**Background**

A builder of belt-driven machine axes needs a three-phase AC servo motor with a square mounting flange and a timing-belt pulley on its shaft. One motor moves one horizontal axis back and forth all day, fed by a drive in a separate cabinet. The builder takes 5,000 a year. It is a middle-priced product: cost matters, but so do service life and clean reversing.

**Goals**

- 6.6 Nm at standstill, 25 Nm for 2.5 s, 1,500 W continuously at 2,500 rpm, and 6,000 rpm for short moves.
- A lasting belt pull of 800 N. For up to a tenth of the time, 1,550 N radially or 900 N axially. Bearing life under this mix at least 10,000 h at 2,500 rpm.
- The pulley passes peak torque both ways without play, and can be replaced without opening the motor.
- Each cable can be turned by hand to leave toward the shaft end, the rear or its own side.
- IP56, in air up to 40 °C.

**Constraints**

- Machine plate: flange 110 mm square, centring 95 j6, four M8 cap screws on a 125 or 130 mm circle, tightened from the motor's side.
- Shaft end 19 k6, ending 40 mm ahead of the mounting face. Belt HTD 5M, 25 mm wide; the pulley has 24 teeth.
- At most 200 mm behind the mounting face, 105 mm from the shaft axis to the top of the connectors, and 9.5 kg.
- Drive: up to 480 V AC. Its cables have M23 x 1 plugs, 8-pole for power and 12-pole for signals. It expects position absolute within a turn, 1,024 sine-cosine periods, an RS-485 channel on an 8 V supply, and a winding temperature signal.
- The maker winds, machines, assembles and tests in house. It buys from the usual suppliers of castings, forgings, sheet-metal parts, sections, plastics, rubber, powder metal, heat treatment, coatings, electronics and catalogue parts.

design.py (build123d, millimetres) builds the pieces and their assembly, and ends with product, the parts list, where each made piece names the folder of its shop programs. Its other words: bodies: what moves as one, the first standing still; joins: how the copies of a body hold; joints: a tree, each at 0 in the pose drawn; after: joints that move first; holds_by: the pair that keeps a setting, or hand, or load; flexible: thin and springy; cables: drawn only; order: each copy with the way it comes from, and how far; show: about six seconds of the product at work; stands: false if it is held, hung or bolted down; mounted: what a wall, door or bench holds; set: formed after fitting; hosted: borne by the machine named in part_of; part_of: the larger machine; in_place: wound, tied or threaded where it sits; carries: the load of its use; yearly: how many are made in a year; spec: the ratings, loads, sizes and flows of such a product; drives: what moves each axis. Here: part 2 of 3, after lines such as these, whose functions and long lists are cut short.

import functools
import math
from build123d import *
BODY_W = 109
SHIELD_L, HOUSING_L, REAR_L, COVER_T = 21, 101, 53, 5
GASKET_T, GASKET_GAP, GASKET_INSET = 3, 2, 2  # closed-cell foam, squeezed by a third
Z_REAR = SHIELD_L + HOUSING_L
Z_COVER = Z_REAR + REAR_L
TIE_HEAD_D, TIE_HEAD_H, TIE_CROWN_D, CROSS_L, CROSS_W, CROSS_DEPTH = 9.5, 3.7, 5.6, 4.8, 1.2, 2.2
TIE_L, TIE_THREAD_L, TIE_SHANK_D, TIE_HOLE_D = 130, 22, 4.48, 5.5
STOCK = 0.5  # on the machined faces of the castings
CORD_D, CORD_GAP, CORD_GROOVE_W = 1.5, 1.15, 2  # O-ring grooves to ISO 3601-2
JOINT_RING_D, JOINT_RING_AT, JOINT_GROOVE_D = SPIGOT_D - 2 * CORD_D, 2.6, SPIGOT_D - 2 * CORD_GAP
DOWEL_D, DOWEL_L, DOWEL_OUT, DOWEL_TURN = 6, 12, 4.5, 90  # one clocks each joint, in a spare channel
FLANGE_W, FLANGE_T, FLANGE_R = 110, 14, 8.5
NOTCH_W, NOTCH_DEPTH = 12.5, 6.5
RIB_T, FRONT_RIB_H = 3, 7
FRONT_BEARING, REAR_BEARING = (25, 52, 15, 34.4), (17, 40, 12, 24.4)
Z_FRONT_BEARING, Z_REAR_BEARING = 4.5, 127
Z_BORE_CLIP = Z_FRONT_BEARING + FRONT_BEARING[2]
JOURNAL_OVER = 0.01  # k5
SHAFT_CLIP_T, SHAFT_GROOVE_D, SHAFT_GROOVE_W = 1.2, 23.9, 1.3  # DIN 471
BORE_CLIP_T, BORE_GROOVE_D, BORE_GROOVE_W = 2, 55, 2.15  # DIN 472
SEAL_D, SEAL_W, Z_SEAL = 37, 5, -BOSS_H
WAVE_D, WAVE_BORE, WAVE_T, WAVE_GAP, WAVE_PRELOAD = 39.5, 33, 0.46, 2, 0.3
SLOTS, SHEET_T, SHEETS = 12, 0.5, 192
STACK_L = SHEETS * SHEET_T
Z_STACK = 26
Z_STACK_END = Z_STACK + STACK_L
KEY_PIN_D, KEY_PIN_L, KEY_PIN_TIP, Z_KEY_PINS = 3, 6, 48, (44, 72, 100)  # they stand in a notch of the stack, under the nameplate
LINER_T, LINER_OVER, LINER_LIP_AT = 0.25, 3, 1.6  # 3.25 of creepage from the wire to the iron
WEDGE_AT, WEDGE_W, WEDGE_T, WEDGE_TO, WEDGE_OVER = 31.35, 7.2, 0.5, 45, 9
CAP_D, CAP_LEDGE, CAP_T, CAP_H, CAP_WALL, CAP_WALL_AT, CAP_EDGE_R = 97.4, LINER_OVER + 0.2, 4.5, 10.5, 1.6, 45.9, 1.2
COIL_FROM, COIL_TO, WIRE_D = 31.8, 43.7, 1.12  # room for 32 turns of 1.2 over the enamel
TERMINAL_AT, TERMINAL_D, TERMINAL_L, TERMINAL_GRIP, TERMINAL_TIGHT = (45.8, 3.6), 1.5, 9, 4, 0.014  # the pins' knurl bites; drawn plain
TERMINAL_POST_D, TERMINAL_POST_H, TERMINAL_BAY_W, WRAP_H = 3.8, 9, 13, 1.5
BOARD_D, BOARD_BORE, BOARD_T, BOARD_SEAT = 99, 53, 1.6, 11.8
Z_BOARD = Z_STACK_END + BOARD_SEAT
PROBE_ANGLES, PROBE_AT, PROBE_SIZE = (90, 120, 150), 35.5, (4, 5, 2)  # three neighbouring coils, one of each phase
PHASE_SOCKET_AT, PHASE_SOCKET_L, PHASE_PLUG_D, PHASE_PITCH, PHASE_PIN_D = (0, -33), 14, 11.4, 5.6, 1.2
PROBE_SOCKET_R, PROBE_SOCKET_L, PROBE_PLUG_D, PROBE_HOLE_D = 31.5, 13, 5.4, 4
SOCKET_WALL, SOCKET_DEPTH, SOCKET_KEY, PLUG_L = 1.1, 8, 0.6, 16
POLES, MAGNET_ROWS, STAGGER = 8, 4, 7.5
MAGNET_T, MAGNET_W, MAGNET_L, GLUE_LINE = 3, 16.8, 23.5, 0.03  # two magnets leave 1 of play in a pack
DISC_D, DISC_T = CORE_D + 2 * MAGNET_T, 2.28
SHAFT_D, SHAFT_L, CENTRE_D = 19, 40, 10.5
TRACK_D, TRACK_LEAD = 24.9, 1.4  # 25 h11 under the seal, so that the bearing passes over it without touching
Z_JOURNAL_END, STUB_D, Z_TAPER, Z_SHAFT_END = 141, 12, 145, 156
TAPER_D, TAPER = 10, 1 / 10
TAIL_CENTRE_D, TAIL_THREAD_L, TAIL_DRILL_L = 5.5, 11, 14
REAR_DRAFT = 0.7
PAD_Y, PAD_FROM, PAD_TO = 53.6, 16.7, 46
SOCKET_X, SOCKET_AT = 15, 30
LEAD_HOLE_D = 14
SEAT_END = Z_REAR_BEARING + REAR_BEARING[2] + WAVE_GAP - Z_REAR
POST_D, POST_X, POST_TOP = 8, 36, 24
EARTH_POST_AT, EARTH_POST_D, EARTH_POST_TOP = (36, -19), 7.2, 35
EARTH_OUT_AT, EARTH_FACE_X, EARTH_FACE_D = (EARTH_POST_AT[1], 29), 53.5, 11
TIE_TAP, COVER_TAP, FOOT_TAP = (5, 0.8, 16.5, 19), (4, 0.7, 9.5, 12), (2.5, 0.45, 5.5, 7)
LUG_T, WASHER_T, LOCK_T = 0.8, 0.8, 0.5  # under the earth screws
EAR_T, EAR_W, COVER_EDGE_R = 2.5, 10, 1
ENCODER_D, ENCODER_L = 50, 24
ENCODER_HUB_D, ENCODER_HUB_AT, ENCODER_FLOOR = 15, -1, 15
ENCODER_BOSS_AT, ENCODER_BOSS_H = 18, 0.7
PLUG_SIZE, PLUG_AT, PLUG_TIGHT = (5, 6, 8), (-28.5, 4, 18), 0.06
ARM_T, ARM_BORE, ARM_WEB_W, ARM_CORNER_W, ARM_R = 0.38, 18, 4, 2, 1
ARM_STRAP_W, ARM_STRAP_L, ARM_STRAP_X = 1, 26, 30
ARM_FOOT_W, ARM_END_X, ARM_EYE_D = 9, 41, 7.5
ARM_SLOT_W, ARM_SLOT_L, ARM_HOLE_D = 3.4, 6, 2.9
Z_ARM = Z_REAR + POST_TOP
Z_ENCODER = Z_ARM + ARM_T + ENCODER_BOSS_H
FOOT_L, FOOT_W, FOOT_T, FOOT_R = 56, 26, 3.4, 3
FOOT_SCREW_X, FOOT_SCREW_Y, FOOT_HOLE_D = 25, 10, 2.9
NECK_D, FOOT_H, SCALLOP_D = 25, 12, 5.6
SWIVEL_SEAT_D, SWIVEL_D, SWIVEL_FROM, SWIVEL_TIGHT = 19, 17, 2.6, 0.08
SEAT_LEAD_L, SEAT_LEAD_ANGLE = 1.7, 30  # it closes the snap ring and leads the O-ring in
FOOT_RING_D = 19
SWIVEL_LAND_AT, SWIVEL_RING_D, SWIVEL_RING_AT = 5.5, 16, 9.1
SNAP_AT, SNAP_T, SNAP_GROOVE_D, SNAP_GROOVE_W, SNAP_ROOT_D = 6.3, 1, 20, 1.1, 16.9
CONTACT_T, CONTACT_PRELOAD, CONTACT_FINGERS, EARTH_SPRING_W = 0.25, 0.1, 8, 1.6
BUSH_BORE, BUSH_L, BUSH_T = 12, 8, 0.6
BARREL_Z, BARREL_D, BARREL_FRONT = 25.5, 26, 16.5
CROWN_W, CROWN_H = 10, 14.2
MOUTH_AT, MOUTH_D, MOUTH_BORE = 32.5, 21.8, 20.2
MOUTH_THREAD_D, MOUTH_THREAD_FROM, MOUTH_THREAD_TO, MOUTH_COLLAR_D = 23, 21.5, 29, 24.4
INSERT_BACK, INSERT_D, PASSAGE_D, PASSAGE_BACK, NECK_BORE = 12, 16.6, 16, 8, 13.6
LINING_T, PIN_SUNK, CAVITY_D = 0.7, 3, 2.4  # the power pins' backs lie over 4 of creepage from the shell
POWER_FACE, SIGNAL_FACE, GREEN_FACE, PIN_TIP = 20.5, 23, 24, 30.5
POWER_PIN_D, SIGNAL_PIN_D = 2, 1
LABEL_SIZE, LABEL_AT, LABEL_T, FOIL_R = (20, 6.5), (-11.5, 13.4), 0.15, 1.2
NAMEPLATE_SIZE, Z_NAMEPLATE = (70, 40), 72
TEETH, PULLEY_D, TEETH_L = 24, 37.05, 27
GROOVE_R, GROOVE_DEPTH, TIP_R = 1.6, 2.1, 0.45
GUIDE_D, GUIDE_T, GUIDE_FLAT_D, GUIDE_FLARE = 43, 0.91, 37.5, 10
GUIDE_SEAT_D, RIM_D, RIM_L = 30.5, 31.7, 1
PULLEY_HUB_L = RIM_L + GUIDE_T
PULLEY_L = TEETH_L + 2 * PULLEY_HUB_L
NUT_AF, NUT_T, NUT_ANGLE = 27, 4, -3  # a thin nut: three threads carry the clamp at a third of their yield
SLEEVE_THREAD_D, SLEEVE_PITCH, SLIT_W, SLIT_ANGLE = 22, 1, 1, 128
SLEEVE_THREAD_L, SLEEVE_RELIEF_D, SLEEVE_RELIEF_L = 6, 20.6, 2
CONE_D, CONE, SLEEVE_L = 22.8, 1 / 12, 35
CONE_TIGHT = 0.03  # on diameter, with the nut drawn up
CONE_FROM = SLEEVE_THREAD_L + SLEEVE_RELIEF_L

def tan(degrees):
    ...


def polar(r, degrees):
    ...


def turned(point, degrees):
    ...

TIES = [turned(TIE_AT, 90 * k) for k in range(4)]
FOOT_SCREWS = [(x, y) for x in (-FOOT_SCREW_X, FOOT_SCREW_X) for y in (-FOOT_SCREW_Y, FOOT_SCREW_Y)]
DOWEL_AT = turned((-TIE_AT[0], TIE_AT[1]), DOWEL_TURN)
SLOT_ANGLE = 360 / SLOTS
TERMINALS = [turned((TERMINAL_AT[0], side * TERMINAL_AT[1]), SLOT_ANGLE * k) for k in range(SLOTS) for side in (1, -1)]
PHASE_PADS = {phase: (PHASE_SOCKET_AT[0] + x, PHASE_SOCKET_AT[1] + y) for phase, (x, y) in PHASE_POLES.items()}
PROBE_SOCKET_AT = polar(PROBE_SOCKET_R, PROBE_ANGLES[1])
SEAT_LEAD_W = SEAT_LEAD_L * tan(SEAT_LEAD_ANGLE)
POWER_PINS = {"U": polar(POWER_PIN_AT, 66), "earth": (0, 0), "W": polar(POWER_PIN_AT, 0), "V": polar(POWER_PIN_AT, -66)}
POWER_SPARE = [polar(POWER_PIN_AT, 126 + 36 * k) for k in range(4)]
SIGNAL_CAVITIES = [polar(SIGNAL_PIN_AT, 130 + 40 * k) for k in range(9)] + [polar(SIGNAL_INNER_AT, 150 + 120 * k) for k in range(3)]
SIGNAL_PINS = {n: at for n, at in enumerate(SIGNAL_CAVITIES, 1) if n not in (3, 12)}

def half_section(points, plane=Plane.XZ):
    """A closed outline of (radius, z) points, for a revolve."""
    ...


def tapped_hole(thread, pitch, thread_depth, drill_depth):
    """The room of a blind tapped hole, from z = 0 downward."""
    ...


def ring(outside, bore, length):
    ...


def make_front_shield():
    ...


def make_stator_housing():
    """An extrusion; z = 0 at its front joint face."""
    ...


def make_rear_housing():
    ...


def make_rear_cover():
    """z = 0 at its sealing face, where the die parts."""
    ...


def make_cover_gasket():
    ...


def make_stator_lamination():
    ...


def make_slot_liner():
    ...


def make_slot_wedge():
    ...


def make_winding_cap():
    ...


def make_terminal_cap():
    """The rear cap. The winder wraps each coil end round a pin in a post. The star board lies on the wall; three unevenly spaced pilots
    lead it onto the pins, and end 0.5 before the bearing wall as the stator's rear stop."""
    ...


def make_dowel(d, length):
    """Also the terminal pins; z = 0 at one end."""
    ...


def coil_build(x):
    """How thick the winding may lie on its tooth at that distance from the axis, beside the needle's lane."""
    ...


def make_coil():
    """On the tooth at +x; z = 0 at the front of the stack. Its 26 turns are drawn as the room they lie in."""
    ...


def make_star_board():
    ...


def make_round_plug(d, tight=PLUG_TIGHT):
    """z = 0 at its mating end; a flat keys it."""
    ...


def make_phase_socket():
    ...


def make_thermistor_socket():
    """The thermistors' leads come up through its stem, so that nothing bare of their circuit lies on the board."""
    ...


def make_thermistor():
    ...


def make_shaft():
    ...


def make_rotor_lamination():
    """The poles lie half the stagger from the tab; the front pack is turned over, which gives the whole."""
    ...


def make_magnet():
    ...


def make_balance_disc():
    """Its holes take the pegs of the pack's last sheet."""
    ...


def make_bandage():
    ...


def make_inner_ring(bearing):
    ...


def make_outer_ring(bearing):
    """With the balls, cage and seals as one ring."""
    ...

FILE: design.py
def make_circlip(outside, bore, thickness, lugs_at, lug_d):
    with BuildPart() as clip:
        with BuildSketch():
            Circle(outside / 2)
            Circle(bore / 2, mode=Mode.SUBTRACT)
            with Locations(*[turned((lugs_at, 0), side * math.degrees((1.5 + lug_d / 2) / lugs_at)) for side in (1, -1)]):
                Circle(lug_d / 2)
                Circle(lug_d / 4, mode=Mode.SUBTRACT)
            Rectangle(outside, 3.2, align=(Align.MIN, Align.CENTER), mode=Mode.SUBTRACT)
        extrude(amount=thickness)
    return clip.part


def make_wave_washer():
    """Three waves, pressed 3 mm in the gap; drawn a little into what it presses."""
    swing = (WAVE_GAP + WAVE_PRELOAD - WAVE_T) / 2
    with BuildPart(mode=Mode.PRIVATE) as wave:
        for angle in range(0, 121, 10):
            with BuildSketch(Plane.XZ.rotated((0, 0, angle))):
                with Locations(((WAVE_D + WAVE_BORE) / 4, WAVE_GAP / 2 + polar(swing, 3 * angle)[0])):
                    Rectangle((WAVE_D - WAVE_BORE) / 2, WAVE_T)
        loft()
    with BuildPart() as washer:
        with PolarLocations(0, 3):
            add(wave.part)
    return washer.part


def make_lip_seal():
    """It opens outward, so that water and oil press the main lip on; the room between its two lips is filled with grease."""
    outer, track, web = SEAL_D / 2 + 0.05, TRACK_D / 2, SEAL_W - 1.5
    with BuildPart() as seal:
        revolve(half_section([(outer - 1.6, 0), (outer, 0), (outer, SEAL_W - 0.5), (outer - 0.4, SEAL_W), (track + 0.9, SEAL_W), (track - 0.1, SEAL_W - 0.4),
                              (track - 0.1, SEAL_W - 0.65), (track + 1.1, web), (track - 0.3, 1.5), (track - 0.3, 1.25), (track + 0.5, 0.6), (track + 2, 0.6),
                              (track + 2.4, web), (outer - 1.6, web)]), Axis.Z)
    return seal.part


def make_o_ring(bore):
    with BuildPart() as seal:
        Torus((bore + CORD_D) / 2, CORD_D / 2)
    return seal.part


def make_screw(d, length, head_d, head_h, drive):
    """Origin under the head, shank toward -z. drive: "cross" (ISO 7045), "button" (ISO 7380) or "cap" (ISO 4762)."""
    rim, crown = {"cross": (0.42, 0.6), "button": (0.15, 0.42), "cap": (0.9, 0.9)}[drive]
    with BuildPart() as screw:
        with BuildSketch(Plane.XZ):
            with BuildLine():
                edge = Polyline((head_d / 2, rim * head_h), (head_d / 2, 0), (d / 2, 0), (d / 2, 0.12 * d - length), (0.38 * d, -length), (0, -length),
                                (0, head_h), (crown * head_d / 2, head_h))
                SagittaArc(edge @ 1, edge @ 0, 0.03 * head_d if drive == "cross" else 0.01 * head_d)
            make_face()
        revolve(axis=Axis.Z)
        if drive == "cross":
            for turn in (0, 90):
                arm = half_section([(-0.48 * d, head_h + 0.1), (0.48 * d, head_h + 0.1), (0.1 * d, 0.25 * head_h), (-0.1 * d, 0.25 * head_h)], Plane.XZ.rotated((0, 0, turn)))
                extrude(arm, 0.09 * d, both=True, mode=Mode.SUBTRACT)
        else:
            with BuildSketch(Plane.XY.offset(head_h + 0.1)):
                RegularPolygon((3 if drive == "cap" else 2.5) / 2, 6, major_radius=False)
            extrude(amount=-0.6 * head_h, mode=Mode.SUBTRACT)
    return screw.part


def cross_corners():
    arm = [(CROSS_L / 2, -CROSS_W / 2), (CROSS_L / 2, CROSS_W / 2), (CROSS_W, CROSS_W / 2), (CROSS_W / 2, CROSS_W)]
    return [turned(corner, 90 * k) for k in range(4) for corner in arm]


def tie_head():
    """The pan head's side, from its rim to its crown, as a line."""
    with BuildLine(mode=Mode.PRIVATE) as side:
        RadiusArc((TIE_HEAD_D / 2, 1.4), (TIE_CROWN_D / 2, TIE_HEAD_H), -2.6)
    return side.edge()


def make_housing_screw():
    """A long pan-head screw with a rolled M5 thread; origin under the head."""
    shank, thread_from = TIE_SHANK_D / 2, TIE_THREAD_L - TIE_L
    with BuildPart() as screw:
        with BuildSketch(Plane.XZ):
            with BuildLine():
                add(tie_head())
                Polyline(tie_head() @ 0, (TIE_HEAD_D / 2, 0), (shank, 0), (shank, thread_from), (2.5, thread_from), (2.5, -TIE_L), (0, -TIE_L), (0, TIE_HEAD_H), tie_head() @ 1)
            make_face()
        revolve(axis=Axis.Z)
        with BuildSketch(Plane.XY.offset(TIE_HEAD_H)):
            Polygon(*cross_corners(), align=None)
        extrude(amount=-CROSS_DEPTH, mode=Mode.SUBTRACT)
    return screw.part


def make_earth_lug():
    """Ring terminal M4 to DIN 46234, its barrel toward +y."""
    with BuildPart() as lug:
        with BuildSketch():
            Circle(4)
            Rectangle(3.4, 8, align=(Align.CENTER, Align.MIN))
            Circle(4.3 / 2, mode=Mode.SUBTRACT)
        extrude(amount=LUG_T)
        with BuildSketch(Plane.XZ.offset(-6)):
            with Locations((0, 2)):
                Circle(2)
                Circle(1.2, mode=Mode.SUBTRACT)
        extrude(amount=-5)
    return lug.part


# ---------------------------------------------------------------- encoder

def make_encoder_case():
    """z = 0 at its front face; it holds the bearings, the code disc and the scanning board."""
    with BuildPart() as case:
        add(ring(ENCODER_D, ENCODER_HUB_D + 0.2, ENCODER_L))
        chamfer(case.edges().filter_by(GeomType.CIRCLE).sort_by(SortBy.RADIUS)[-2:], 1)
        with GridLocations(0, 2 * ENCODER_BOSS_AT, 1, 2):
            Cylinder(3, ENCODER_BOSS_H, align=(Align.CENTER, Align.CENTER, Align.MAX))
        with Locations(*[Location((0, side * ENCODER_BOSS_AT, -ENCODER_BOSS_H), (180, 0, 0)) for side in (1, -1)]):
            add(tapped_hole(2.5, 0.45, 6, 7), mode=Mode.SUBTRACT)
        # keyed socket
        x, y, z = PLUG_AT
        with Locations((x + 1, y - PLUG_SIZE[1] / 2 - 1, z)):
            Box(PLUG_SIZE[0] + 4, PLUG_SIZE[1], PLUG_SIZE[2] + 2)
        with Locations(PLUG_AT):
            add(make_encoder_plug(tight=0), mode=Mode.SUBTRACT)
    return case.part


def make_encoder_plug(tight=PLUG_TIGHT):
    with BuildPart() as plug:
        with BuildSketch(Plane.XZ.offset(-PLUG_SIZE[1] / 2)) as face:
            Rectangle(PLUG_SIZE[0] + tight, PLUG_SIZE[2] + tight)
            chamfer(face.vertices().sort_by_distance((-9, -9, 0))[0], 1.2)
        extrude(amount=PLUG_SIZE[1] + 2)
    return plug.part


def make_encoder_hub():
    """In the frame of the case. Its taper 1:10 sits on the shaft."""
    mouth = (TAPER_D - TAPER * (Z_ENCODER + ENCODER_HUB_AT - Z_TAPER)) / 2
    bottom = Z_SHAFT_END - Z_ENCODER + 1
    with BuildPart() as hub:
        revolve(half_section([(mouth, ENCODER_HUB_AT), (ENCODER_HUB_D / 2, ENCODER_HUB_AT), (ENCODER_HUB_D / 2, ENCODER_L), (4, ENCODER_L), (4, ENCODER_FLOOR),
                              (2.2, ENCODER_FLOOR), (2.2, bottom), (mouth - TAPER * (bottom - ENCODER_HUB_AT) / 2, bottom)]), Axis.Z)
    return hub.part


def make_torque_arm():
    """A flat cross flexure, z = 0 on the posts. Each foot and each eye sits in the middle of a strap, and a braced frame joins the straps' ends.
    Torque goes along the straps; sideways and along the shaft they bend, so that the encoder follows the shaft's play and run-out."""
    side, top = ARM_STRAP_X - ARM_STRAP_W / 2, ENCODER_BOSS_AT - ARM_STRAP_W / 2
    end, web = ARM_STRAP_L / 2, ARM_BORE / 2 + ARM_WEB_W
    quarter = [(side + ARM_STRAP_W, end + ARM_CORNER_W), (end + ARM_CORNER_W, top + ARM_STRAP_W)]
    half = quarter + [(-x, y) for x, y in reversed(quarter)]
    with BuildPart() as arm:
        with BuildSketch() as outline:
            Polygon(*half, *[(-x, -y) for x, y in half], align=None)
            # the windows that free the straps
            with PolarLocations(web, 2, 90):
                Rectangle(top - web, ARM_STRAP_L, align=(Align.MIN, Align.CENTER), mode=Mode.SUBTRACT)
            with PolarLocations(0, 2):
                Polygon((web, 0), (side - ARM_CORNER_W, -end), (side, -end), (side, end), (side - ARM_CORNER_W, end), align=None, mode=Mode.SUBTRACT)
            # feet and eyes
            with PolarLocations(side, 2):
                Rectangle(ARM_END_X - side, ARM_FOOT_W, align=(Align.MIN, Align.CENTER))
            with GridLocations(0, 2 * ENCODER_BOSS_AT, 1, 2):
                Circle(ARM_EYE_D / 2)
            fillet(outline.vertices(), ARM_R)
            Circle(ARM_BORE / 2, mode=Mode.SUBTRACT)
            with GridLocations(0, 2 * ENCODER_BOSS_AT, 1, 2):
                Circle(ARM_HOLE_D / 2, mode=Mode.SUBTRACT)
            with GridLocations(2 * POST_X, 0, 2, 1):
                SlotOverall(ARM_SLOT_L, ARM_SLOT_W, rotation=90, mode=Mode.SUBTRACT)
        extrude(amount=ARM_T)
    return arm.part


# ---------------------------------------------------------------- connectors

@functools.cache
def foot_casting():
    """The twin foot as cast; the die parts at its sole."""
    groove, half, seat = (FOOT_RING_D + CORD_D) / 2, CORD_GROOVE_W / 2, SWIVEL_SEAT_D / 2 - 0.3
    with BuildPart() as foot:
        with BuildSketch():
            RectangleRounded(FOOT_L, FOOT_W, FOOT_R)
        extrude(amount=FOOT_T, taper=2)
        with BuildSketch(Plane.XY.offset(FOOT_T)):
            with GridLocations(2 * SOCKET_X, 0, 2, 1):
                Circle(NECK_D / 2 + 0.15)
            Rectangle(2 * SOCKET_X, RIB_T)
        extrude(amount=FOOT_H - FOOT_T, taper=1.2)
        with Locations(*[(*at, FOOT_T) for at in FOOT_SCREWS]):
            Cone(SCALLOP_D / 2 - 0.15, SCALLOP_D / 2, FOOT_H - FOOT_T, align=(Align.CENTER, Align.CENTER, Align.MIN), mode=Mode.SUBTRACT)
            Cone(FOOT_HOLE_D / 2, FOOT_HOLE_D / 2 + 0.1, FOOT_T, align=(Align.CENTER, Align.CENTER, Align.MAX), mode=Mode.SUBTRACT)
        # seats and O-ring grooves
        bore = revolve(half_section([(0, 0), (LEAD_HOLE_D / 2, 0), (LEAD_HOLE_D / 2 + 0.15, SWIVEL_FROM + 0.3), (seat - 0.1, SWIVEL_FROM + 0.3), (seat + 0.1, FOOT_H), (0, FOOT_H)]),
                       Axis.Z, mode=Mode.PRIVATE)
        gland = revolve(half_section([(groove - half - 0.1, 0), (groove + half + 0.1, 0), (groove + half, CORD_GAP), (groove - half, CORD_GAP)]), Axis.Z, mode=Mode.PRIVATE)
        with GridLocations(2 * SOCKET_X, 0, 2, 1):
            add([bore, gland], mode=Mode.SUBTRACT)
    return foot.part


def make_connector_foot():
    seat, groove, top = SWIVEL_SEAT_D / 2, SNAP_GROOVE_D / 2, SNAP_AT + SNAP_GROOVE_W
    with BuildPart() as foot:
        add(foot_casting())
        # swivel seats, each with a groove for its connector's snap ring
        bore = revolve(half_section([(0, SWIVEL_FROM), (seat, SWIVEL_FROM), (seat, SNAP_AT), (groove, SNAP_AT), (groove, top), (seat, top),
                                     (seat, FOOT_H - SEAT_LEAD_L), (seat + SEAT_LEAD_W, FOOT_H), (0, FOOT_H)]), Axis.Z, mode=Mode.PRIVATE)
        with GridLocations(2 * SOCKET_X, 0, 2, 1):
            add(bore, mode=Mode.SUBTRACT)
    return foot.part


def make_swivel_sleeve():
    """The fixed part of a connector: a bronze sleeve whose fingers grip the neck, and bond the shell to the foot at any angle."""
    outer, grip, top = (SWIVEL_SEAT_D + SWIVEL_TIGHT) / 2, SWIVEL_D / 2 - CONTACT_PRELOAD, SWIVEL_LAND_AT - SWIVEL_FROM - BUSH_T - 0.2
    with BuildPart() as sleeve:
        revolve(half_section([(outer, 0), (outer, top), (outer - 0.45, top), (grip, 0.7), (grip, 0.3), (grip + CONTACT_T, 0.3), (grip + CONTACT_T, 0.62),
                              (outer - CONTACT_T - 0.08, top - CONTACT_T), (outer - CONTACT_T, top - CONTACT_T), (outer - CONTACT_T, 0)]), Axis.Z)
        with PolarLocations(0, CONTACT_FINGERS):
            Box(outer - 0.5, 0.6, top, align=(Align.MIN, Align.CENTER, Align.MIN), mode=Mode.SUBTRACT)
    return sleeve.part


def make_swivel_snap_ring():
    """Round wire: the foot's lead-in sinks it into the neck, and it springs out into the groove."""
    with BuildPart() as snap:
        with BuildSketch(Plane.XZ):
            with Locations(((SNAP_GROOVE_D - SNAP_T) / 2, SNAP_T / 2)):
                Circle(SNAP_T / 2)
        revolve(axis=Axis.Z, revolution_arc=335)
    return snap.part


def make_lead_bush():
    """Lines the hole through foot and housing; z = 0 under its flange."""
    bore, tube, flange = BUSH_BORE / 2, LEAD_HOLE_D / 2 - 0.15, SWIVEL_SEAT_D / 2 - 0.1
    with BuildPart() as bush:
        revolve(half_section([(bore, BUSH_T), (flange, BUSH_T), (flange, 0), (tube, 0), (tube, 0.4 - BUSH_L), (tube - 0.4, -BUSH_L), (bore, -BUSH_L)]), Axis.Z)
    return bush.part


def barrel_plane(ahead):
    """Across the barrel, that far ahead of the swivel; its z points out of the mouth."""
    return Plane((0, -ahead, BARREL_Z), x_dir=(1, 0, 0), z_dir=(0, -1, 0))


@functools.cache
def make_elbow():
    r, neck, shoulder, tip = BARREL_D / 2, NECK_D / 2, FOOT_H + 0.2, SWIVEL_FROM + BUSH_T + 0.2
    land, root, groove = SWIVEL_SEAT_D / 2 - 0.05, SWIVEL_SEAT_D / 2 - CORD_GAP, (SWIVEL_RING_AT - CORD_GROOVE_W / 2, SWIVEL_RING_AT + CORD_GROOVE_W / 2)
    along = Plane((0, 0, BARREL_Z), x_dir=(1, 0, 0), z_dir=(0, 0, -1))
    with BuildPart() as elbow:
        # barrel with its flat crown and facets, rounded behind about the swivel
        with BuildSketch(barrel_plane(BARREL_FRONT)):
            Circle(r - 0.2)
            Polygon((r - 0.2, -3), (r - 0.2, 3), (10.2, 9.2), (CROWN_W / 2, CROWN_H), (-CROWN_W / 2, CROWN_H), (-10.2, 9.2), (0.2 - r, 3), (0.2 - r, -3), align=None)
        extrude(amount=-BARREL_FRONT - r)
        with BuildSketch():
            Circle(r)
            Rectangle(2 * r, MOUTH_AT, align=(Align.CENTER, Align.MAX))
        extrude(amount=2 * BARREL_Z, mode=Mode.INTERSECT)
        revolve(half_section([(0, tip), (SWIVEL_D / 2, tip), (SWIVEL_D / 2, SWIVEL_LAND_AT), (land, SWIVEL_LAND_AT), (land, SNAP_AT), (SNAP_ROOT_D / 2, SNAP_AT),
                              (SNAP_ROOT_D / 2, SNAP_AT + SNAP_GROOVE_W), (land, SNAP_AT + SNAP_GROOVE_W), (land, groove[0]), (root, groove[0]), (root, groove[1]),
                              (land, groove[1]), (land, shoulder), (neck, shoulder), (neck, BARREL_Z), (0, BARREL_Z)]), Axis.Z)
        # threaded mouth, M23 x 1
        thread, collar = MOUTH_THREAD_D / 2, MOUTH_COLLAR_D / 2
        revolve(half_section([(0, BARREL_FRONT), (collar - 0.6, BARREL_FRONT), (collar - 0.6, BARREL_FRONT + 1), (collar, BARREL_FRONT + 1.2), (collar, BARREL_FRONT + 2.4),
                              (thread - 0.6, BARREL_FRONT + 3), (thread - 0.6, MOUTH_THREAD_FROM - 0.5), (thread, MOUTH_THREAD_FROM), (thread, MOUTH_THREAD_TO),
                              (MOUTH_D / 2, MOUTH_THREAD_TO + 0.6), (MOUTH_D / 2, MOUTH_AT - 0.3), (MOUTH_D / 2 - 0.3, MOUTH_AT), (0, MOUTH_AT)], along),
                Axis((0, 0, BARREL_Z), (0, 1, 0)))
        # passages
        revolve(half_section([(0, -PASSAGE_BACK), (PASSAGE_D / 2, -PASSAGE_BACK), (PASSAGE_D / 2, INSERT_BACK), (MOUTH_BORE / 2, INSERT_BACK), (MOUTH_BORE / 2, MOUTH_AT), (0, MOUTH_AT)], along),
                Axis((0, 0, BARREL_Z), (0, 1, 0)), mode=Mode.SUBTRACT)
        Cylinder(NECK_BORE / 2, BARREL_Z, align=(Align.CENTER, Align.CENTER, Align.MIN), mode=Mode.SUBTRACT)
        # latch window, screwdriver scallops and the seam between the shell's halves
        with Locations((0, -11.5, BARREL_Z + CROWN_H)):
            Box(4.5, 1.6, 3, mode=Mode.SUBTRACT)
        with GridLocations(2 * (r + 1.1), 0, 2, 1):
            with Locations((0, -5.5, shoulder)):
                Cylinder(SCALLOP_D / 2, 2 * BARREL_Z, align=(Align.CENTER, Align.CENTER, Align.MIN), mode=Mode.SUBTRACT)
        with BuildSketch(Plane.YZ.offset(r - 1.4)):
            with BuildLine():
                Polyline((-13, BARREL_Z - 7), (-3.5, BARREL_Z - 2.5), (0, BARREL_Z - 2.5), (0, BARREL_Z + 1), (-3, BARREL_Z + 1), (-3, BARREL_Z + 4.5), (-6, BARREL_Z + 5.5))
                offset(amount=0.15, kind=Kind.INTERSECTION)
            make_face()
        seam = extrude(amount=2, dir=(1, 0, 0), mode=Mode.SUBTRACT)
        mirror(seam, Plane.YZ, mode=Mode.SUBTRACT)
    return elbow.part


def make_power_lining():
    """It insulates the elbow from the insert down to the lead bush."""
    tip = SWIVEL_FROM + BUSH_T + 0.2
    with BuildPart() as lining:
        for wall, mode in ((0, Mode.ADD), (LINING_T, Mode.SUBTRACT)):
            with BuildSketch(barrel_plane(INSERT_BACK)):
                Circle(PASSAGE_D / 2 - wall)
            extrude(amount=wall - INSERT_BACK - PASSAGE_BACK, mode=mode)
            with BuildSketch(Plane.XY.offset(tip)):
                Circle(NECK_BORE / 2 - wall)
            extrude(amount=BARREL_Z - tip, mode=mode)
    return lining.part

def make_earth_spring():
    """In the frame of the insert: it grips the earth pin and presses on the shell."""
    reach = MOUTH_BORE / 2 + CONTACT_PRELOAD
    with BuildPart() as spring:
        with BuildSketch(Plane.XY.offset(PIN_SUNK)):
            Circle(POWER_PIN_D / 2 + 0.6)
            Rectangle(reach, EARTH_SPRING_W, align=(Align.MAX, Align.CENTER))
            Circle(POWER_PIN_D / 2, mode=Mode.SUBTRACT)
        extrude(amount=CONTACT_T)
        with Locations((-reach, 0, PIN_SUNK)):
            Box(CONTACT_T, EARTH_SPRING_W, PIN_SUNK, align=(Align.MIN, Align.CENTER, Align.MIN))
    return spring.part


def make_power_insert():
    """z = 0 at its back, z toward the mouth."""
    with BuildPart() as insert:
        Cylinder(MOUTH_BORE / 2, MOUTH_AT - 0.3 - INSERT_BACK, align=(Align.CENTER, Align.CENTER, Align.MIN))
        with BuildSketch(Plane.XY.offset(POWER_FACE - INSERT_BACK)):
            Circle(MOUTH_BORE / 2 - 1)
            with Locations(Location(polar(MOUTH_BORE / 2 - 1, -15), -15)):
                Rectangle(1.6, 2, mode=Mode.SUBTRACT)
        extrude(amount=MOUTH_AT, mode=Mode.SUBTRACT)
        with BuildSketch():
            with Locations(*POWER_PINS.values()):
                Circle(POWER_PIN_D / 2)
            with Locations(*POWER_SPARE):
                Circle(0.8)
        extrude(amount=POWER_FACE - INSERT_BACK, mode=Mode.SUBTRACT)
        # the leads' cavities and the earth spring's room
        with Locations(*POWER_PINS.values()):
            Cylinder(CAVITY_D / 2, PIN_SUNK, align=(Align.CENTER, Align.CENTER, Align.MIN), mode=Mode.SUBTRACT)
        add(make_earth_spring(), mode=Mode.SUBTRACT)
    return insert.part


def make_signal_insert():
    with BuildPart() as insert:
        Cylinder(MOUTH_BORE / 2, POWER_FACE - INSERT_BACK, align=(Align.CENTER, Align.CENTER, Align.MIN))
        Cylinder(INSERT_D / 2, SIGNAL_FACE - INSERT_BACK, align=(Align.CENTER, Align.CENTER, Align.MIN))
        with BuildSketch():
            with Locations(*SIGNAL_CAVITIES):
                Circle(SIGNAL_PIN_D / 2)
        extrude(amount=SIGNAL_FACE - INSERT_BACK, mode=Mode.SUBTRACT)
    return insert.part


def make_signal_seal():
    return ring(MOUTH_BORE + 0.3, INSERT_D - 0.3, GREEN_FACE - POWER_FACE)


def make_pin(d, sunk=0):
    with BuildPart() as pin:
        Cylinder(d / 2, PIN_TIP - INSERT_BACK - sunk, align=(Align.CENTER, Align.CENTER, Align.MIN))
        fillet(pin.edges().sort_by(Axis.Z)[-1], 0.45 * d)
    return pin.part


def make_foil(size):
    with BuildPart() as foil:
        with BuildSketch():
            RectangleRounded(*size, FOIL_R)
        extrude(amount=LABEL_T)
    return foil.part


def make_label():
    return make_foil(LABEL_SIZE)


def make_nameplate():
    return make_foil(NAMEPLATE_SIZE)


# ---------------------------------------------------------------- pulley

def cone_radius(z):
    """Of the taper 1:12 between sleeve and pulley, at z from the shaft's end."""
    return (CONE_D + CONE * (z - CONE_FROM)) / 2


@functools.cache
def pulley_teeth():
    with BuildSketch() as teeth:
        Circle(PULLEY_D / 2)
        with PolarLocations(PULLEY_D / 2 - GROOVE_DEPTH + GROOVE_R + 1, TEETH):
            SlotCenterToCenter(2, 2 * GROOVE_R, mode=Mode.SUBTRACT)
        fillet([v for v in teeth.vertices() if abs(math.hypot(v.X, v.Y) - PULLEY_D / 2) < 1e-3], TIP_R - 0.1)
    return teeth.sketch


def make_pulley(rim_d=RIM_D, rim_l=RIM_L):
    """Each rim is staked over its guide disc."""
    seat, front, back = GUIDE_SEAT_D / 2, RIM_L, PULLEY_L - RIM_L
    with BuildPart() as pulley:
        with BuildSketch(Plane.XY.offset(PULLEY_HUB_L)):
            add(pulley_teeth())
        extrude(amount=TEETH_L)
        revolve(half_section([(0, front - rim_l), (rim_d / 2, front - rim_l), (rim_d / 2, front), (seat, front), (seat, back), (rim_d / 2, back),
                              (rim_d / 2, back + rim_l), (0, back + rim_l)]), Axis.Z)
        revolve(half_section([(0, -2), (cone_radius(NUT_T - 2), -2), (cone_radius(NUT_T + PULLEY_L + 2), PULLEY_L + 2), (0, PULLEY_L + 2)]),
                Axis.Z, mode=Mode.SUBTRACT)
    return pulley.part


def guide_outline(reach=GUIDE_D / 2):
    """The belt side of a guide disc, from the bore outward."""
    return [(GUIDE_SEAT_D / 2 + 0.03, 0), (GUIDE_FLAT_D / 2, 0), (reach, (reach - GUIDE_FLAT_D / 2) * tan(GUIDE_FLARE))]


def make_guide_disc():
    """z = 0 against the teeth; the rim flares away from the belt."""
    with BuildPart() as disc:
        revolve(half_section(guide_outline() + [(r, z + GUIDE_T) for r, z in reversed(guide_outline())]), Axis.Z)
    return disc.part


def make_taper_sleeve():
    """Drawn as the nut has wedged it between shaft and pulley; its slit lets it spring over the shaft."""
    thread, relief, bore, tight = SLEEVE_THREAD_D / 2, SLEEVE_RELIEF_D / 2, (SHAFT_D + JOURNAL_OVER - CONE_TIGHT) / 2, CONE_TIGHT / 2
    with BuildPart() as sleeve:
        revolve(half_section([(bore + 0.3, 0), (thread - 0.6, 0), (thread, 0.6), (thread, SLEEVE_THREAD_L), (relief, SLEEVE_THREAD_L), (relief, CONE_FROM),
                              (cone_radius(CONE_FROM) + tight, CONE_FROM), (cone_radius(SLEEVE_L) + tight, SLEEVE_L),
                              (bore + 0.3, SLEEVE_L), (bore, SLEEVE_L - 0.3), (bore, 0.3)]), Axis.Z)
        Box(CONE_D, SLIT_W, SLEEVE_L, align=(Align.MIN, Align.CENTER, Align.MIN), mode=Mode.SUBTRACT)
    return sleeve.part


def make_clamp_nut():
    thread, flat = SLEEVE_THREAD_D / 2, NUT_AF / 2
    with BuildPart() as nut:
        with BuildSketch():
            RegularPolygon(flat, 6, major_radius=False)
        extrude(amount=NUT_T)
        revolve(half_section([(thread + 0.5, 0), (NUT_AF, 0), (NUT_AF, NUT_T - flat * tan(20)), (flat, NUT_T), (thread + 0.3, NUT_T), (thread, NUT_T - 0.3), (thread, 0.5)]),
                Axis.Z, mode=Mode.INTERSECT)
    return nut.part


# ---------------------------------------------------------------- places

AXIS_Z = FLANGE_W / 2
MOTOR = Location(Plane((0, 0, AXIS_Z), x_dir=(-1, 0, 0), z_dir=(0, 1, 0)))
PAD = Pos(0, Z_REAR + SOCKET_AT, AXIS_Z + PAD_Y)
POWER, SIGNAL = (PAD * Pos(x, 0, 0) for x in (-SOCKET_X, SOCKET_X))
INSERT = Location(barrel_plane(INSERT_BACK))
FORWARD = Rot(180, 0, 0)
Z_SOCKETS = Z_BOARD + BOARD_T
Z_PHASE_PLUG, Z_PROBE_PLUG = (Z_SOCKETS + length - SOCKET_DEPTH for length in (PHASE_SOCKET_L, PROBE_SOCKET_L))


def at(z, x=0, y=0, turn=0):
    return MOTOR * Pos(x, y, z) * Rot(0, 0, turn)


def in_pack(k):
    """The place of the rotor's sheet k, counted from the front; the pegs of both packs point outward."""
    return at(Z_STACK + (k + 1) * SHEET_T) * FORWARD if k < SHEETS / 2 else at(Z_STACK + k * SHEET_T)


def pole_angle(row, pole):
    return pole * 360 / POLES + (STAGGER if row >= MAGNET_ROWS / 2 else -STAGGER) / 2


def on_end_turn(angle):
    return at(Z_STACK_END + CAP_T + coil_build(PROBE_AT), *polar(PROBE_AT, angle), angle) * Rot(0, -SLOT_ANGLE / 2, 0)


def world(x, y, z):
    return list((MOTOR * Pos(x, y, z)).position)


if __name__ == "__main__":
    stator_lamination, rotor_lamination = make_stator_lamination(), make_rotor_lamination()
    liner, thermistor, coil, magnet, balance_disc = make_slot_liner(), make_thermistor(), make_coil(), make_magnet(), make_balance_disc()
    joint_ring, foot_ring, guide_disc = make_o_ring(JOINT_RING_D), make_o_ring(FOOT_RING_D), make_guide_disc()
    wedge, lock_washer = make_slot_wedge(), ring(9, 4.3, LOCK_T)
    swivel_ring, lead_bush = make_o_ring(SWIVEL_RING_D), make_lead_bush()
    dowel, key_pin, terminal_pin = make_dowel(DOWEL_D, DOWEL_L), make_dowel(KEY_PIN_D, KEY_PIN_L), make_dowel(TERMINAL_D, TERMINAL_L)
    housing_screw, cover_screw = make_housing_screw(), make_screw(4, 12, 7.6, 2.2, "button")
    foot_screw, arm_screw, post_screw = make_screw(2.5, 8, 5, 2.1, "cross"), make_screw(2.5, 5, 5, 2.1, "cross"), make_screw(3, 6, 5.6, 2.4, "cross")
    earth_screw, power_pin, signal_pin = make_screw(4, 8, 8, 3.1, "cross"), make_pin(POWER_PIN_D, PIN_SUNK), make_pin(SIGNAL_PIN_D)
    earth_out = at(Z_REAR + EARTH_OUT_AT[1], EARTH_FACE_X, EARTH_OUT_AT[0]) * Rot(0, 90, 0)
    label_y = BODY_W / 2 - (LABEL_AT[1] + STOCK) * tan(REAR_DRAFT)
    z_pulley = NUT_T - SHAFT_L
    assembly = Compound(children=[
        at(SHIELD_L) * make_stator_housing(),  # Stator housing-1
        at(0) * make_front_shield(),  # Front shield-1
        at(Z_REAR) * make_rear_housing(),  # Rear housing-1
        at(Z_COVER) * make_rear_cover(),  # Rear cover-1
        *[at(z) * joint_ring for z in (SHIELD_L - JOINT_RING_AT, Z_REAR + JOINT_RING_AT)],  # Housing seal
        *[at(z, *DOWEL_AT) * dowel for z in (SHIELD_L - DOWEL_OUT, Z_REAR + DOWEL_OUT - DOWEL_L)],  # Dowel
        *[at(z, KEY_PIN_TIP) * Rot(0, 90, 0) * key_pin for z in Z_KEY_PINS],  # Key pin
        at(Z_COVER - (GASKET_GAP + GASKET_T) / 2) * make_cover_gasket(),  # Cover gasket-1
        *[at(NOTCH_DEPTH, *place, turn=20) * FORWARD * housing_screw for place in TIES],  # Housing screw
        *[at(Z_COVER + EAR_T, *place) * cover_screw for place in TIES],  # Cover screw
        *[at(Z_STACK + k * SHEET_T) * stator_lamination for k in range(SHEETS)],  # Stator lamination
        *[at(Z_STACK - LINER_OVER, turn=k * SLOT_ANGLE) * liner for k in range(SLOTS)],  # Slot liner
        at(Z_STACK) * FORWARD * make_winding_cap(),  # Winding cap-1
        at(Z_STACK_END) * make_terminal_cap(),  # Terminal cap-1
        *[at(Z_STACK_END + TERMINAL_POST_H - TERMINAL_GRIP, *place) * terminal_pin for place in TERMINALS],  # Terminal pin
        *[at(Z_STACK, turn=k * SLOT_ANGLE) * coil for k in range(SLOTS)],  # Coil
        *[at(Z_STACK - WEDGE_OVER, turn=(k + 0.5) * SLOT_ANGLE) * wedge for k in range(SLOTS)],  # Slot wedge
        *[on_end_turn(angle) * thermistor for angle in PROBE_ANGLES],  # Thermistor
        at(Z_BOARD) * make_star_board(),  # Star board-1
        at(Z_SOCKETS, *PHASE_SOCKET_AT) * make_phase_socket(),  # Phase socket-1
        at(Z_PHASE_PLUG, *PHASE_SOCKET_AT) * make_round_plug(PHASE_PLUG_D),  # Phase plug-1
        at(Z_SOCKETS, *PROBE_SOCKET_AT) * make_thermistor_socket(),  # Thermistor socket-1
        at(Z_PROBE_PLUG, *PROBE_SOCKET_AT) * make_round_plug(PROBE_PLUG_D),  # Thermistor plug-1
        at(0) * make_shaft(),  # Shaft-1
        *[in_pack(k) * rotor_lamination for k in range(SHEETS)],  # Rotor lamination
        *[place * balance_disc for place in (at(Z_STACK) * FORWARD, at(Z_STACK_END))],  # Balance disc
        *[at(Z_STACK + (row + 0.5) * STACK_L / MAGNET_ROWS - MAGNET_L / 2, turn=pole_angle(row, k)) * magnet for row in range(MAGNET_ROWS) for k in range(POLES)],  # Magnet
        at(Z_STACK - DISC_T) * make_bandage(),  # Bandage-1
        at(Z_FRONT_BEARING) * make_inner_ring(FRONT_BEARING),  # Front bearing inner ring-1
        at(Z_FRONT_BEARING) * make_outer_ring(FRONT_BEARING),  # Front bearing outer ring-1
        at(Z_REAR_BEARING) * make_inner_ring(REAR_BEARING),  # Rear bearing inner ring-1
        at(Z_REAR_BEARING) * make_outer_ring(REAR_BEARING),  # Rear bearing outer ring-1
        at(Z_FRONT_BEARING - SHAFT_CLIP_T) * make_circlip(29.9, SHAFT_GROOVE_D, SHAFT_CLIP_T, 14.3, 4.4),  # Shaft circlip-1
        at(Z_BORE_CLIP) * make_circlip(BORE_GROOVE_D, 46, BORE_CLIP_T, 22.9, 6),  # Bore circlip-1
        at(Z_REAR + SEAT_END - WAVE_GAP) * make_wave_washer(),  # Wave washer-1
        at(Z_SEAL) * make_lip_seal(),  # Lip seal-1
        at(Z_ENCODER) * make_encoder_case(),  # Encoder case-1
        at(Z_ENCODER) * make_encoder_hub(),  # Encoder hub-1
        at(Z_ENCODER) * Pos(*PLUG_AT) * make_encoder_plug(),  # Encoder plug-1
        at(Z_ENCODER + ENCODER_FLOOR) * make_screw(4, 14, 7, 4, "cap"),  # Encoder screw-1
        at(Z_ARM) * make_torque_arm(),  # Torque arm-1
        *[at(Z_ARM, 0, side * ENCODER_BOSS_AT) * FORWARD * arm_screw for side in (1, -1)],  # Arm screw
        *[at(Z_ARM + ARM_T, side * POST_X) * post_screw for side in (1, -1)],  # Post screw
        at(Z_REAR + EARTH_POST_TOP, *EARTH_POST_AT) * make_earth_lug(),  # Earth lug-1
        at(Z_REAR + EARTH_POST_TOP + LUG_T, *EARTH_POST_AT) * lock_washer,  # Lock washer-1
        at(Z_REAR + EARTH_POST_TOP + LUG_T + LOCK_T, *EARTH_POST_AT) * earth_screw,  # Earth screw-1
        earth_out * ring(9, 4.3, WASHER_T),  # Earth washer-1
        earth_out * Pos(0, 0, WASHER_T) * lock_washer,  # Lock washer-2
        earth_out * Pos(0, 0, WASHER_T + LOCK_T) * earth_screw,  # Earth screw-2
        PAD * make_connector_foot(),  # Connector foot-1
        *[place * Pos(0, 0, CORD_GAP / 2) * foot_ring for place in (POWER, SIGNAL)],  # Foot seal
        *[PAD * Pos(*place, FOOT_T) * foot_screw for place in FOOT_SCREWS],  # Foot screw
        *[place * Pos(0, 0, SWIVEL_FROM) * lead_bush for place in (POWER, SIGNAL)],  # Lead bush
        POWER * Pos(0, 0, SWIVEL_FROM + BUSH_T) * make_swivel_sleeve(),  # Power swivel sleeve-1
        POWER * Pos(0, 0, SWIVEL_RING_AT) * swivel_ring,  # Power swivel seal-1
        POWER * Pos(0, 0, SNAP_AT) * make_swivel_snap_ring(),  # Power snap ring-1
        POWER * make_elbow(),  # Power elbow-1
        POWER * INSERT * make_power_insert(),  # Power insert-1
        POWER * make_power_lining(),  # Power lining-1
        POWER * INSERT * make_earth_spring(),  # Earth spring-1
        *[POWER * INSERT * Pos(*place, PIN_SUNK) * power_pin for place in POWER_PINS.values()],  # Power pin
        SIGNAL * Pos(0, 0, SWIVEL_FROM + BUSH_T) * make_swivel_sleeve(),  # Signal swivel sleeve-1
        SIGNAL * Pos(0, 0, SWIVEL_RING_AT) * swivel_ring,  # Signal swivel seal-1
        SIGNAL * Pos(0, 0, SNAP_AT) * make_swivel_snap_ring(),  # Signal snap ring-1
        SIGNAL * make_elbow(),  # Signal elbow-1
        SIGNAL * INSERT * make_signal_insert(),  # Signal insert-1
        SIGNAL * INSERT * Pos(0, 0, POWER_FACE - INSERT_BACK) * make_signal_seal(),  # Signal seal-1
        *[SIGNAL * INSERT * Pos(*place) * signal_pin for place in SIGNAL_PINS.values()],  # Signal pin
        at(Z_REAR + LABEL_AT[1], LABEL_AT[0], label_y) * Rot(REAR_DRAFT - 90, 0, 0) * make_label(),  # Label-1
        at(Z_NAMEPLATE, BODY_W / 2) * Rot(0, 90, 0) * make_nameplate(),  # Nameplate-1
        at(z_pulley) * make_pulley(),  # Pulley-1
        at(z_pulley + PULLEY_HUB_L) * FORWARD * guide_disc,  # Guide disc-1
        at(z_pulley + PULLEY_HUB_L + TEETH_L) * guide_disc,  # Guide disc-2
        at(-SHAFT_L, turn=SLIT_ANGLE) * make_taper_sleeve(),  # Taper sleeve-1
        at(-SHAFT_L, turn=NUT_ANGLE) * make_clamp_nut(),  # Clamp nut-1
    ])

# ---------------------------------------------------------------- product

def copies(name, count, first=1):
    return [f"{name}-{k}" for k in range(first, count + 1)]


def way(x, y, z):
    return [-x, z, y]


def thread(male, d, pitch, start, end):
    return {"male": male, "d": d, "pitch": pitch, "from": list(start), "to": list(end)}


def put(names, direction, travel):
    return {"put": [names] if isinstance(names, str) else names, "from": list(direction), "travel": travel}


def lead(d, finish, route, socket, pin):
    """A wire from the back of its pin, down the connector's neck, and on through points in the motor frame."""
    body, place, sunk = ("power elbow", POWER, PIN_SUNK) if socket == "power" else ("signal elbow", SIGNAL, 0)
    in_neck = [list((place * Pos(0.8 * pin[0], 0.7 * pin[1], z)).position) for z in (BARREL_Z - 9 + pin[1], -7)]
    return {"d": d, "finish": finish, "through": [[body, list((place * INSERT * Pos(*pin, sunk)).position), REAR], [body, in_neck[0], DOWN], ["frame", in_neck[1], DOWN],
                                                  *[["frame", world(*point), way(*heading)] for point, heading in route]]}


def phase_route(phase, lane):
    """Round the encoder on the side of the power connector, and into the back of the phase plug."""
    r, z = PHASE_RUN_R + lane * PHASE_RUN_PITCH, Z_PHASE_PLUG + PLUG_L
    return [*[((*polar(r, angle), z + rise), (*polar(1, angle - 90), climb)) for angle, rise, climb in ((40, 2, 0.6), (0, PHASE_RUN_RISE, 0), (-55, PHASE_RUN_RISE, 0))],
            ((*PHASE_PADS[phase], z), (0, 0, -1))]


def probe_point(angle, x, y):
    """On the face of the thermistor at that angle, x outward and y anticlockwise from its middle."""
    return list((on_end_turn(angle) * Pos(x, y, PROBE_SIZE[2] * 0.7)).position)


def probe_link(start, end):
    return {"d": 0.9, "finish": "yellow plastic", "through": [["frame", *start], ["frame", *end]]}


def sheet_by_sheet(sheets, direction):
    return [{"put": sheets[:1]}, *[put(sheet, direction, 5) for sheet in sheets[1:]]]


FRONT, REAR, UP, DOWN = [0, -1, 0], [0, 1, 0], [0, 0, 1], [0, 0, -1]
PHASE_RUN_R, PHASE_RUN_PITCH, PHASE_RUN_RISE = 33, 2.6, 9
POWER_UNIT = "M23 angled swivel receptacle, 8-pole power, 630 V 30 A"
SIGNAL_UNIT = "M23 angled swivel receptacle, 12-pole signal, 160 V 7 A"
ENCODER_UNIT = "SinCos absolute encoder, 1024 periods, RS-485, 8 V 130 mA"
BLACK = "#1c1c1d paint"  # RAL 9005; the mounting face, collar, connector pad and seats are masked and stay bright
STATOR_SHEETS, ROTOR_SHEETS, COILS = copies("Stator lamination", SHEETS), copies("Rotor lamination", SHEETS), copies("Coil", SLOTS)
MAGNETS, LINERS, WEDGES = copies("Magnet", POLES * MAGNET_ROWS), copies("Slot liner", SLOTS), copies("Slot wedge", SLOTS)
PACKS = ROTOR_SHEETS[SHEETS // 2 - 1::-1], ROTOR_SHEETS[SHEETS // 2:]
TERMINAL_PINS, KEY_PINS, PROBES = copies("Terminal pin", len(TERMINALS)), copies("Key pin", len(Z_KEY_PINS)), copies("Thermistor", len(PROBE_ANGLES))
POWER_PARTS = ["Power elbow-1", "Power swivel seal-1", "Power insert-1", "Power lining-1", "Earth spring-1", *copies("Power pin", len(POWER_PINS))]
SIGNAL_PARTS = ["Signal elbow-1", "Signal swivel seal-1", "Signal insert-1", "Signal seal-1", *copies("Signal pin", len(SIGNAL_PINS))]
MOUTH_THREAD = thread(True, MOUTH_THREAD_D, 1, (0, -MOUTH_THREAD_FROM, BARREL_Z), (0, -MOUTH_THREAD_TO, BARREL_Z))  # hosted: the plug of the machine's cable screws onto it
Z_LUG = Z_REAR + EARTH_POST_TOP + 2
ENCODER_WIRES = {4: "brown", 5: "black", 6: "grey", 7: "green", 8: "white", 9: "pink", 10: "red", 11: "blue"}

product = {
    "name": "AC servo motor, frame 110, with timing-belt pulley",
    "yearly": 5000,
    "pieces": {
        "Front shield": {"folder": "front_shield", "material": "aluminium A380", "finish": BLACK},
        "Stator housing": {"folder": "stator_housing", "material": "aluminium 6063-T6", "finish": BLACK},
        "Rear housing": {"folder": "rear_housing", "material": "aluminium A380", "finish": BLACK,
                         "threads": [thread(False, 5, 0.8, (*place, 0), (*place, TIE_TAP[2])) for place in TIES]},
        "Rear cover": {"folder": "rear_cover", "material": "aluminium A380", "finish": BLACK},
        "Cover gasket": {"folder": "cover_gasket", "material": "foam", "finish": "black rubber"},  # closed-cell nitrile
        "Housing screw": {"folder": "housing_screw", "material": "bolt steel 23MnB4", "finish": "zinc steel",
                          "threads": [thread(True, 5, 0.8, (0, 0, TIE_THREAD_L - TIE_L), (0, 0, -TIE_L))]},
        "Stator lamination": {"folder": "stator_lamination", "material": "electrical steel M400-50A", "finish": "steel"},
        "Slot liner": {"folder": "slot_liner", "material": "PPSU", "finish": "#c8a25a plastic", "flexible": True},
        "Slot wedge": {"folder": "slot_wedge", "material": "PPSU", "finish": "#c8a25a plastic"},
        "Winding cap": {"folder": "winding_cap", "material": "PA6-GF30 V0", "finish": "black plastic"},
        "Terminal cap": {"folder": "terminal_cap", "material": "PA6-GF30 V0", "finish": "black plastic"},
        "Star board": {"folder": "star_board", "material": "FR4", "finish": "green plastic"},
        "Shaft": {"folder": "shaft", "material": "steel C45", "finish": "steel",
                  "threads": [thread(False, 4, 0.7, (0, 0, Z_SHAFT_END), (0, 0, Z_SHAFT_END - TAIL_THREAD_L))]},
        "Rotor lamination": {"folder": "rotor_lamination", "material": "electrical steel M400-50A", "finish": "steel"},
        "Balance disc": {"folder": "balance_disc", "material": "brass C260", "finish": "brass"},
        "Torque arm": {"folder": "torque_arm", "material": "stainless spring steel 301", "finish": "stainless steel", "flexible": True},
        "Connector foot": {"folder": "connector_foot", "material": "zinc", "finish": "nickel"},
        "Label": {"folder": "label", "material": "PET", "finish": "#9a9c98 plastic"},
        "Nameplate": {"folder": "nameplate", "material": "PET", "finish": "#9a9c98 plastic"},
        "Pulley": {"folder": "pulley", "material": "sintered steel", "finish": "blackened steel", "set": True},
        "Guide disc": {"folder": "guide_disc", "material": "steel DC01", "finish": "blackened steel"},
        "Taper sleeve": {"folder": "taper_sleeve", "material": "alloy steel 42CrMo4", "finish": "steel",
                         "threads": [thread(True, SLEEVE_THREAD_D, SLEEVE_PITCH, (0, 0, 0), (0, 0, SLEEVE_THREAD_L))]},
        "Clamp nut": {"folder": "clamp_nut", "material": "free-cutting steel 11SMnPb30", "finish": "zinc steel",
                      "threads": [thread(False, SLEEVE_THREAD_D, SLEEVE_PITCH, (0, 0, 0), (0, 0, NUT_T))]},
        "Coil": {"bought": f"enamelled copper winding wire {WIRE_D} mm, class F, 26 turns", "material": "copper", "finish": "copper", "grams": 56},
        "Terminal pin": {"bought": f"coil terminal pin {TERMINAL_D} x {TERMINAL_L}, knurled shank, tinned", "material": "copper", "finish": "tin", "grams": 0.14},
        "Thermistor": {"bought": "PTC thermistor 140 C, one bead of a triplet to DIN 44082, bead and leads sleeved for reinforced insulation, 4 kV",
                       "material": "PET", "finish": "blue plastic", "grams": 0.3},
        "Phase socket": {"bought": "keyed round board socket, 3-pole, 630 V 30 A", "material": "PA6-GF30 V0", "finish": "orange plastic", "grams": 3},
        "Phase plug": {"bought": "keyed round crimp plug, 3-pole, 630 V 30 A", "material": "PA6-GF30 V0", "finish": "orange plastic", "grams": 3},
        "Thermistor socket": {"bought": "keyed round press-in crimp socket, 2-pole, 2 A", "material": "PA6-GF30 V0", "finish": "white plastic", "grams": 0.7},
        "Thermistor plug": {"bought": "keyed round crimp plug, 2-pole, 2 A", "material": "PA6-GF30 V0", "finish": "white plastic", "grams": 0.5},
        "Dowel": {"bought": f"ISO2338 {DOWEL_D}x{DOWEL_L}"},
        "Key pin": {"bought": f"ISO2338 {KEY_PIN_D}x{KEY_PIN_L}"},
        "Magnet": {"bought": f"NdFeB arc magnet N38SH, {MAGNET_T} x {MAGNET_W} x {MAGNET_L}, ground to 0.05, nickel-plated", "material": "steel", "finish": "nickel", "grams": 8.9},
        "Bandage": {"bought": "resin glass banding tape 0.3 mm, class F", "material": "glass fibre", "finish": "#c9b96e plastic", "grams": 10},
        "Front bearing inner ring": {"bought": "BEARING 6205"},
        "Front bearing outer ring": {"bought": "BEARING 6205"},
        "Rear bearing inner ring": {"bought": "BEARING 6203"},
        "Rear bearing outer ring": {"bought": "BEARING 6203"},
        "Shaft circlip": {"bought": "circlip DIN 471 25 x 1.2", "material": "spring steel", "finish": "blackened steel", "grams": 1.9, "flexible": True},
        "Bore circlip": {"bought": "circlip DIN 472 52 x 2", "material": "spring steel", "finish": "blackened steel", "grams": 8.2, "flexible": True},
        "Wave washer": {"bought": "bearing preload wave washer 33 x 39.5 x 0.46, free height 5, 100 N at 2", "material": "spring steel", "finish": "blackened steel", "grams": 1.4, "flexible": True},
        "Lip seal": {"bought": "double-lip rotary shaft seal 25 x 37 x 5, FKM, greased", "material": "rubber FKM", "finish": "black rubber", "grams": 5},
        "Housing seal": {"bought": f"ORING {JOINT_RING_D:g}x{CORD_D}", "material": "rubber NBR"},
        "Foot seal": {"bought": f"ORING {FOOT_RING_D}x{CORD_D}", "material": "rubber NBR"},
        "Lead bush": {"bought": "flanged insulating bush 14 x 12 x 8", "material": "PA6", "finish": "white plastic", "grams": 0.6},
        "Cover screw": {"bought": "ISO7380 M4x12", "finish": "zinc steel"},
        "Foot screw": {"bought": "ISO7045 M2.5x8", "finish": "zinc steel"},
        "Arm screw": {"bought": "ISO7045 M2.5x5"},
        "Post screw": {"bought": "ISO7045 M3x6"},
        "Earth screw": {"bought": "ISO7045 M4x8", "finish": "zinc steel"},
        "Lock washer": {"bought": "DIN137 M4", "finish": "zinc steel"},
        "Earth washer": {"bought": "ISO7089 M4", "finish": "zinc steel"},
        "Earth lug": {"bought": "ring terminal DIN 46234 4-2.5", "material": "copper", "finish": "tin", "grams": 0.7},
        "Encoder screw": {"bought": "ISO4762 M4x14"},
        "Encoder case": {"bought": ENCODER_UNIT, "material": "aluminium", "finish": "aluminium", "grams": 85,
                         "threads": [thread(False, 2.5, 0.45, (0, y, -ENCODER_BOSS_H), (0, y, 6 - ENCODER_BOSS_H)) for y in (ENCODER_BOSS_AT, -ENCODER_BOSS_AT)]},
        "Encoder hub": {"bought": ENCODER_UNIT, "material": "stainless steel", "finish": "stainless steel", "grams": 25},
        "Encoder plug": {"bought": "keyed crimp plug, 8-pole, 2 A", "material": "PA6", "finish": "white plastic", "grams": 0.5},
        "Power swivel sleeve": {"bought": POWER_UNIT, "material": "phosphor bronze", "finish": "tin", "grams": 0.5, "flexible": True},
        "Power snap ring": {"bought": POWER_UNIT, "material": "spring steel", "finish": "blackened steel", "grams": 0.4, "flexible": True},
        "Power swivel seal": {"bought": POWER_UNIT, "material": "rubber FKM", "finish": "black rubber", "grams": 0.2},
        "Power elbow": {"bought": POWER_UNIT, "material": "zinc", "finish": "nickel", "grams": 62, "threads": [MOUTH_THREAD], "hosted": True},
        "Power insert": {"bought": POWER_UNIT, "material": "PA6", "finish": "#8f2a1c plastic", "grams": 4},
        "Power lining": {"bought": POWER_UNIT, "material": "PA6", "finish": "#8f2a1c plastic", "grams": 1.3},
        "Earth spring": {"bought": POWER_UNIT, "material": "phosphor bronze", "finish": "tin", "grams": 0.05, "flexible": True},
        "Power pin": {"bought": POWER_UNIT, "material": "brass", "finish": "gold", "grams": 0.5},
        "Signal swivel sleeve": {"bought": SIGNAL_UNIT, "material": "phosphor bronze", "finish": "tin", "grams": 0.5, "flexible": True},
        "Signal snap ring": {"bought": SIGNAL_UNIT, "material": "spring steel", "finish": "blackened steel", "grams": 0.4, "flexible": True},
        "Signal swivel seal": {"bought": SIGNAL_UNIT, "material": "rubber FKM", "finish": "black rubber", "grams": 0.2},

        "Signal elbow": {"bought": SIGNAL_UNIT, "material": "zinc", "finish": "nickel", "grams": 62, "threads": [MOUTH_THREAD], "hosted": True},
        "Signal insert": {"bought": SIGNAL_UNIT, "material": "PA6", "finish": "#ddd5bf plastic", "grams": 4},
        "Signal seal": {"bought": SIGNAL_UNIT, "material": "rubber FKM", "finish": "#5c8f3c plastic", "grams": 0.6},
        "Signal pin": {"bought": SIGNAL_UNIT, "material": "brass", "finish": "gold", "grams": 0.1},
    },
    "bodies": {
        "frame": ["Stator housing-1"],
        "rotor": ["Shaft-1", *ROTOR_SHEETS, *MAGNETS, *copies("Balance disc", 2), "Bandage-1", "Front bearing inner ring-1", "Rear bearing inner ring-1", "Shaft circlip-1",
                  "Encoder hub-1", "Encoder screw-1", "Pulley-1", *copies("Guide disc", 2), "Taper sleeve-1", "Clamp nut-1"],
        "power elbow": POWER_PARTS,
        "signal elbow": SIGNAL_PARTS,
    },
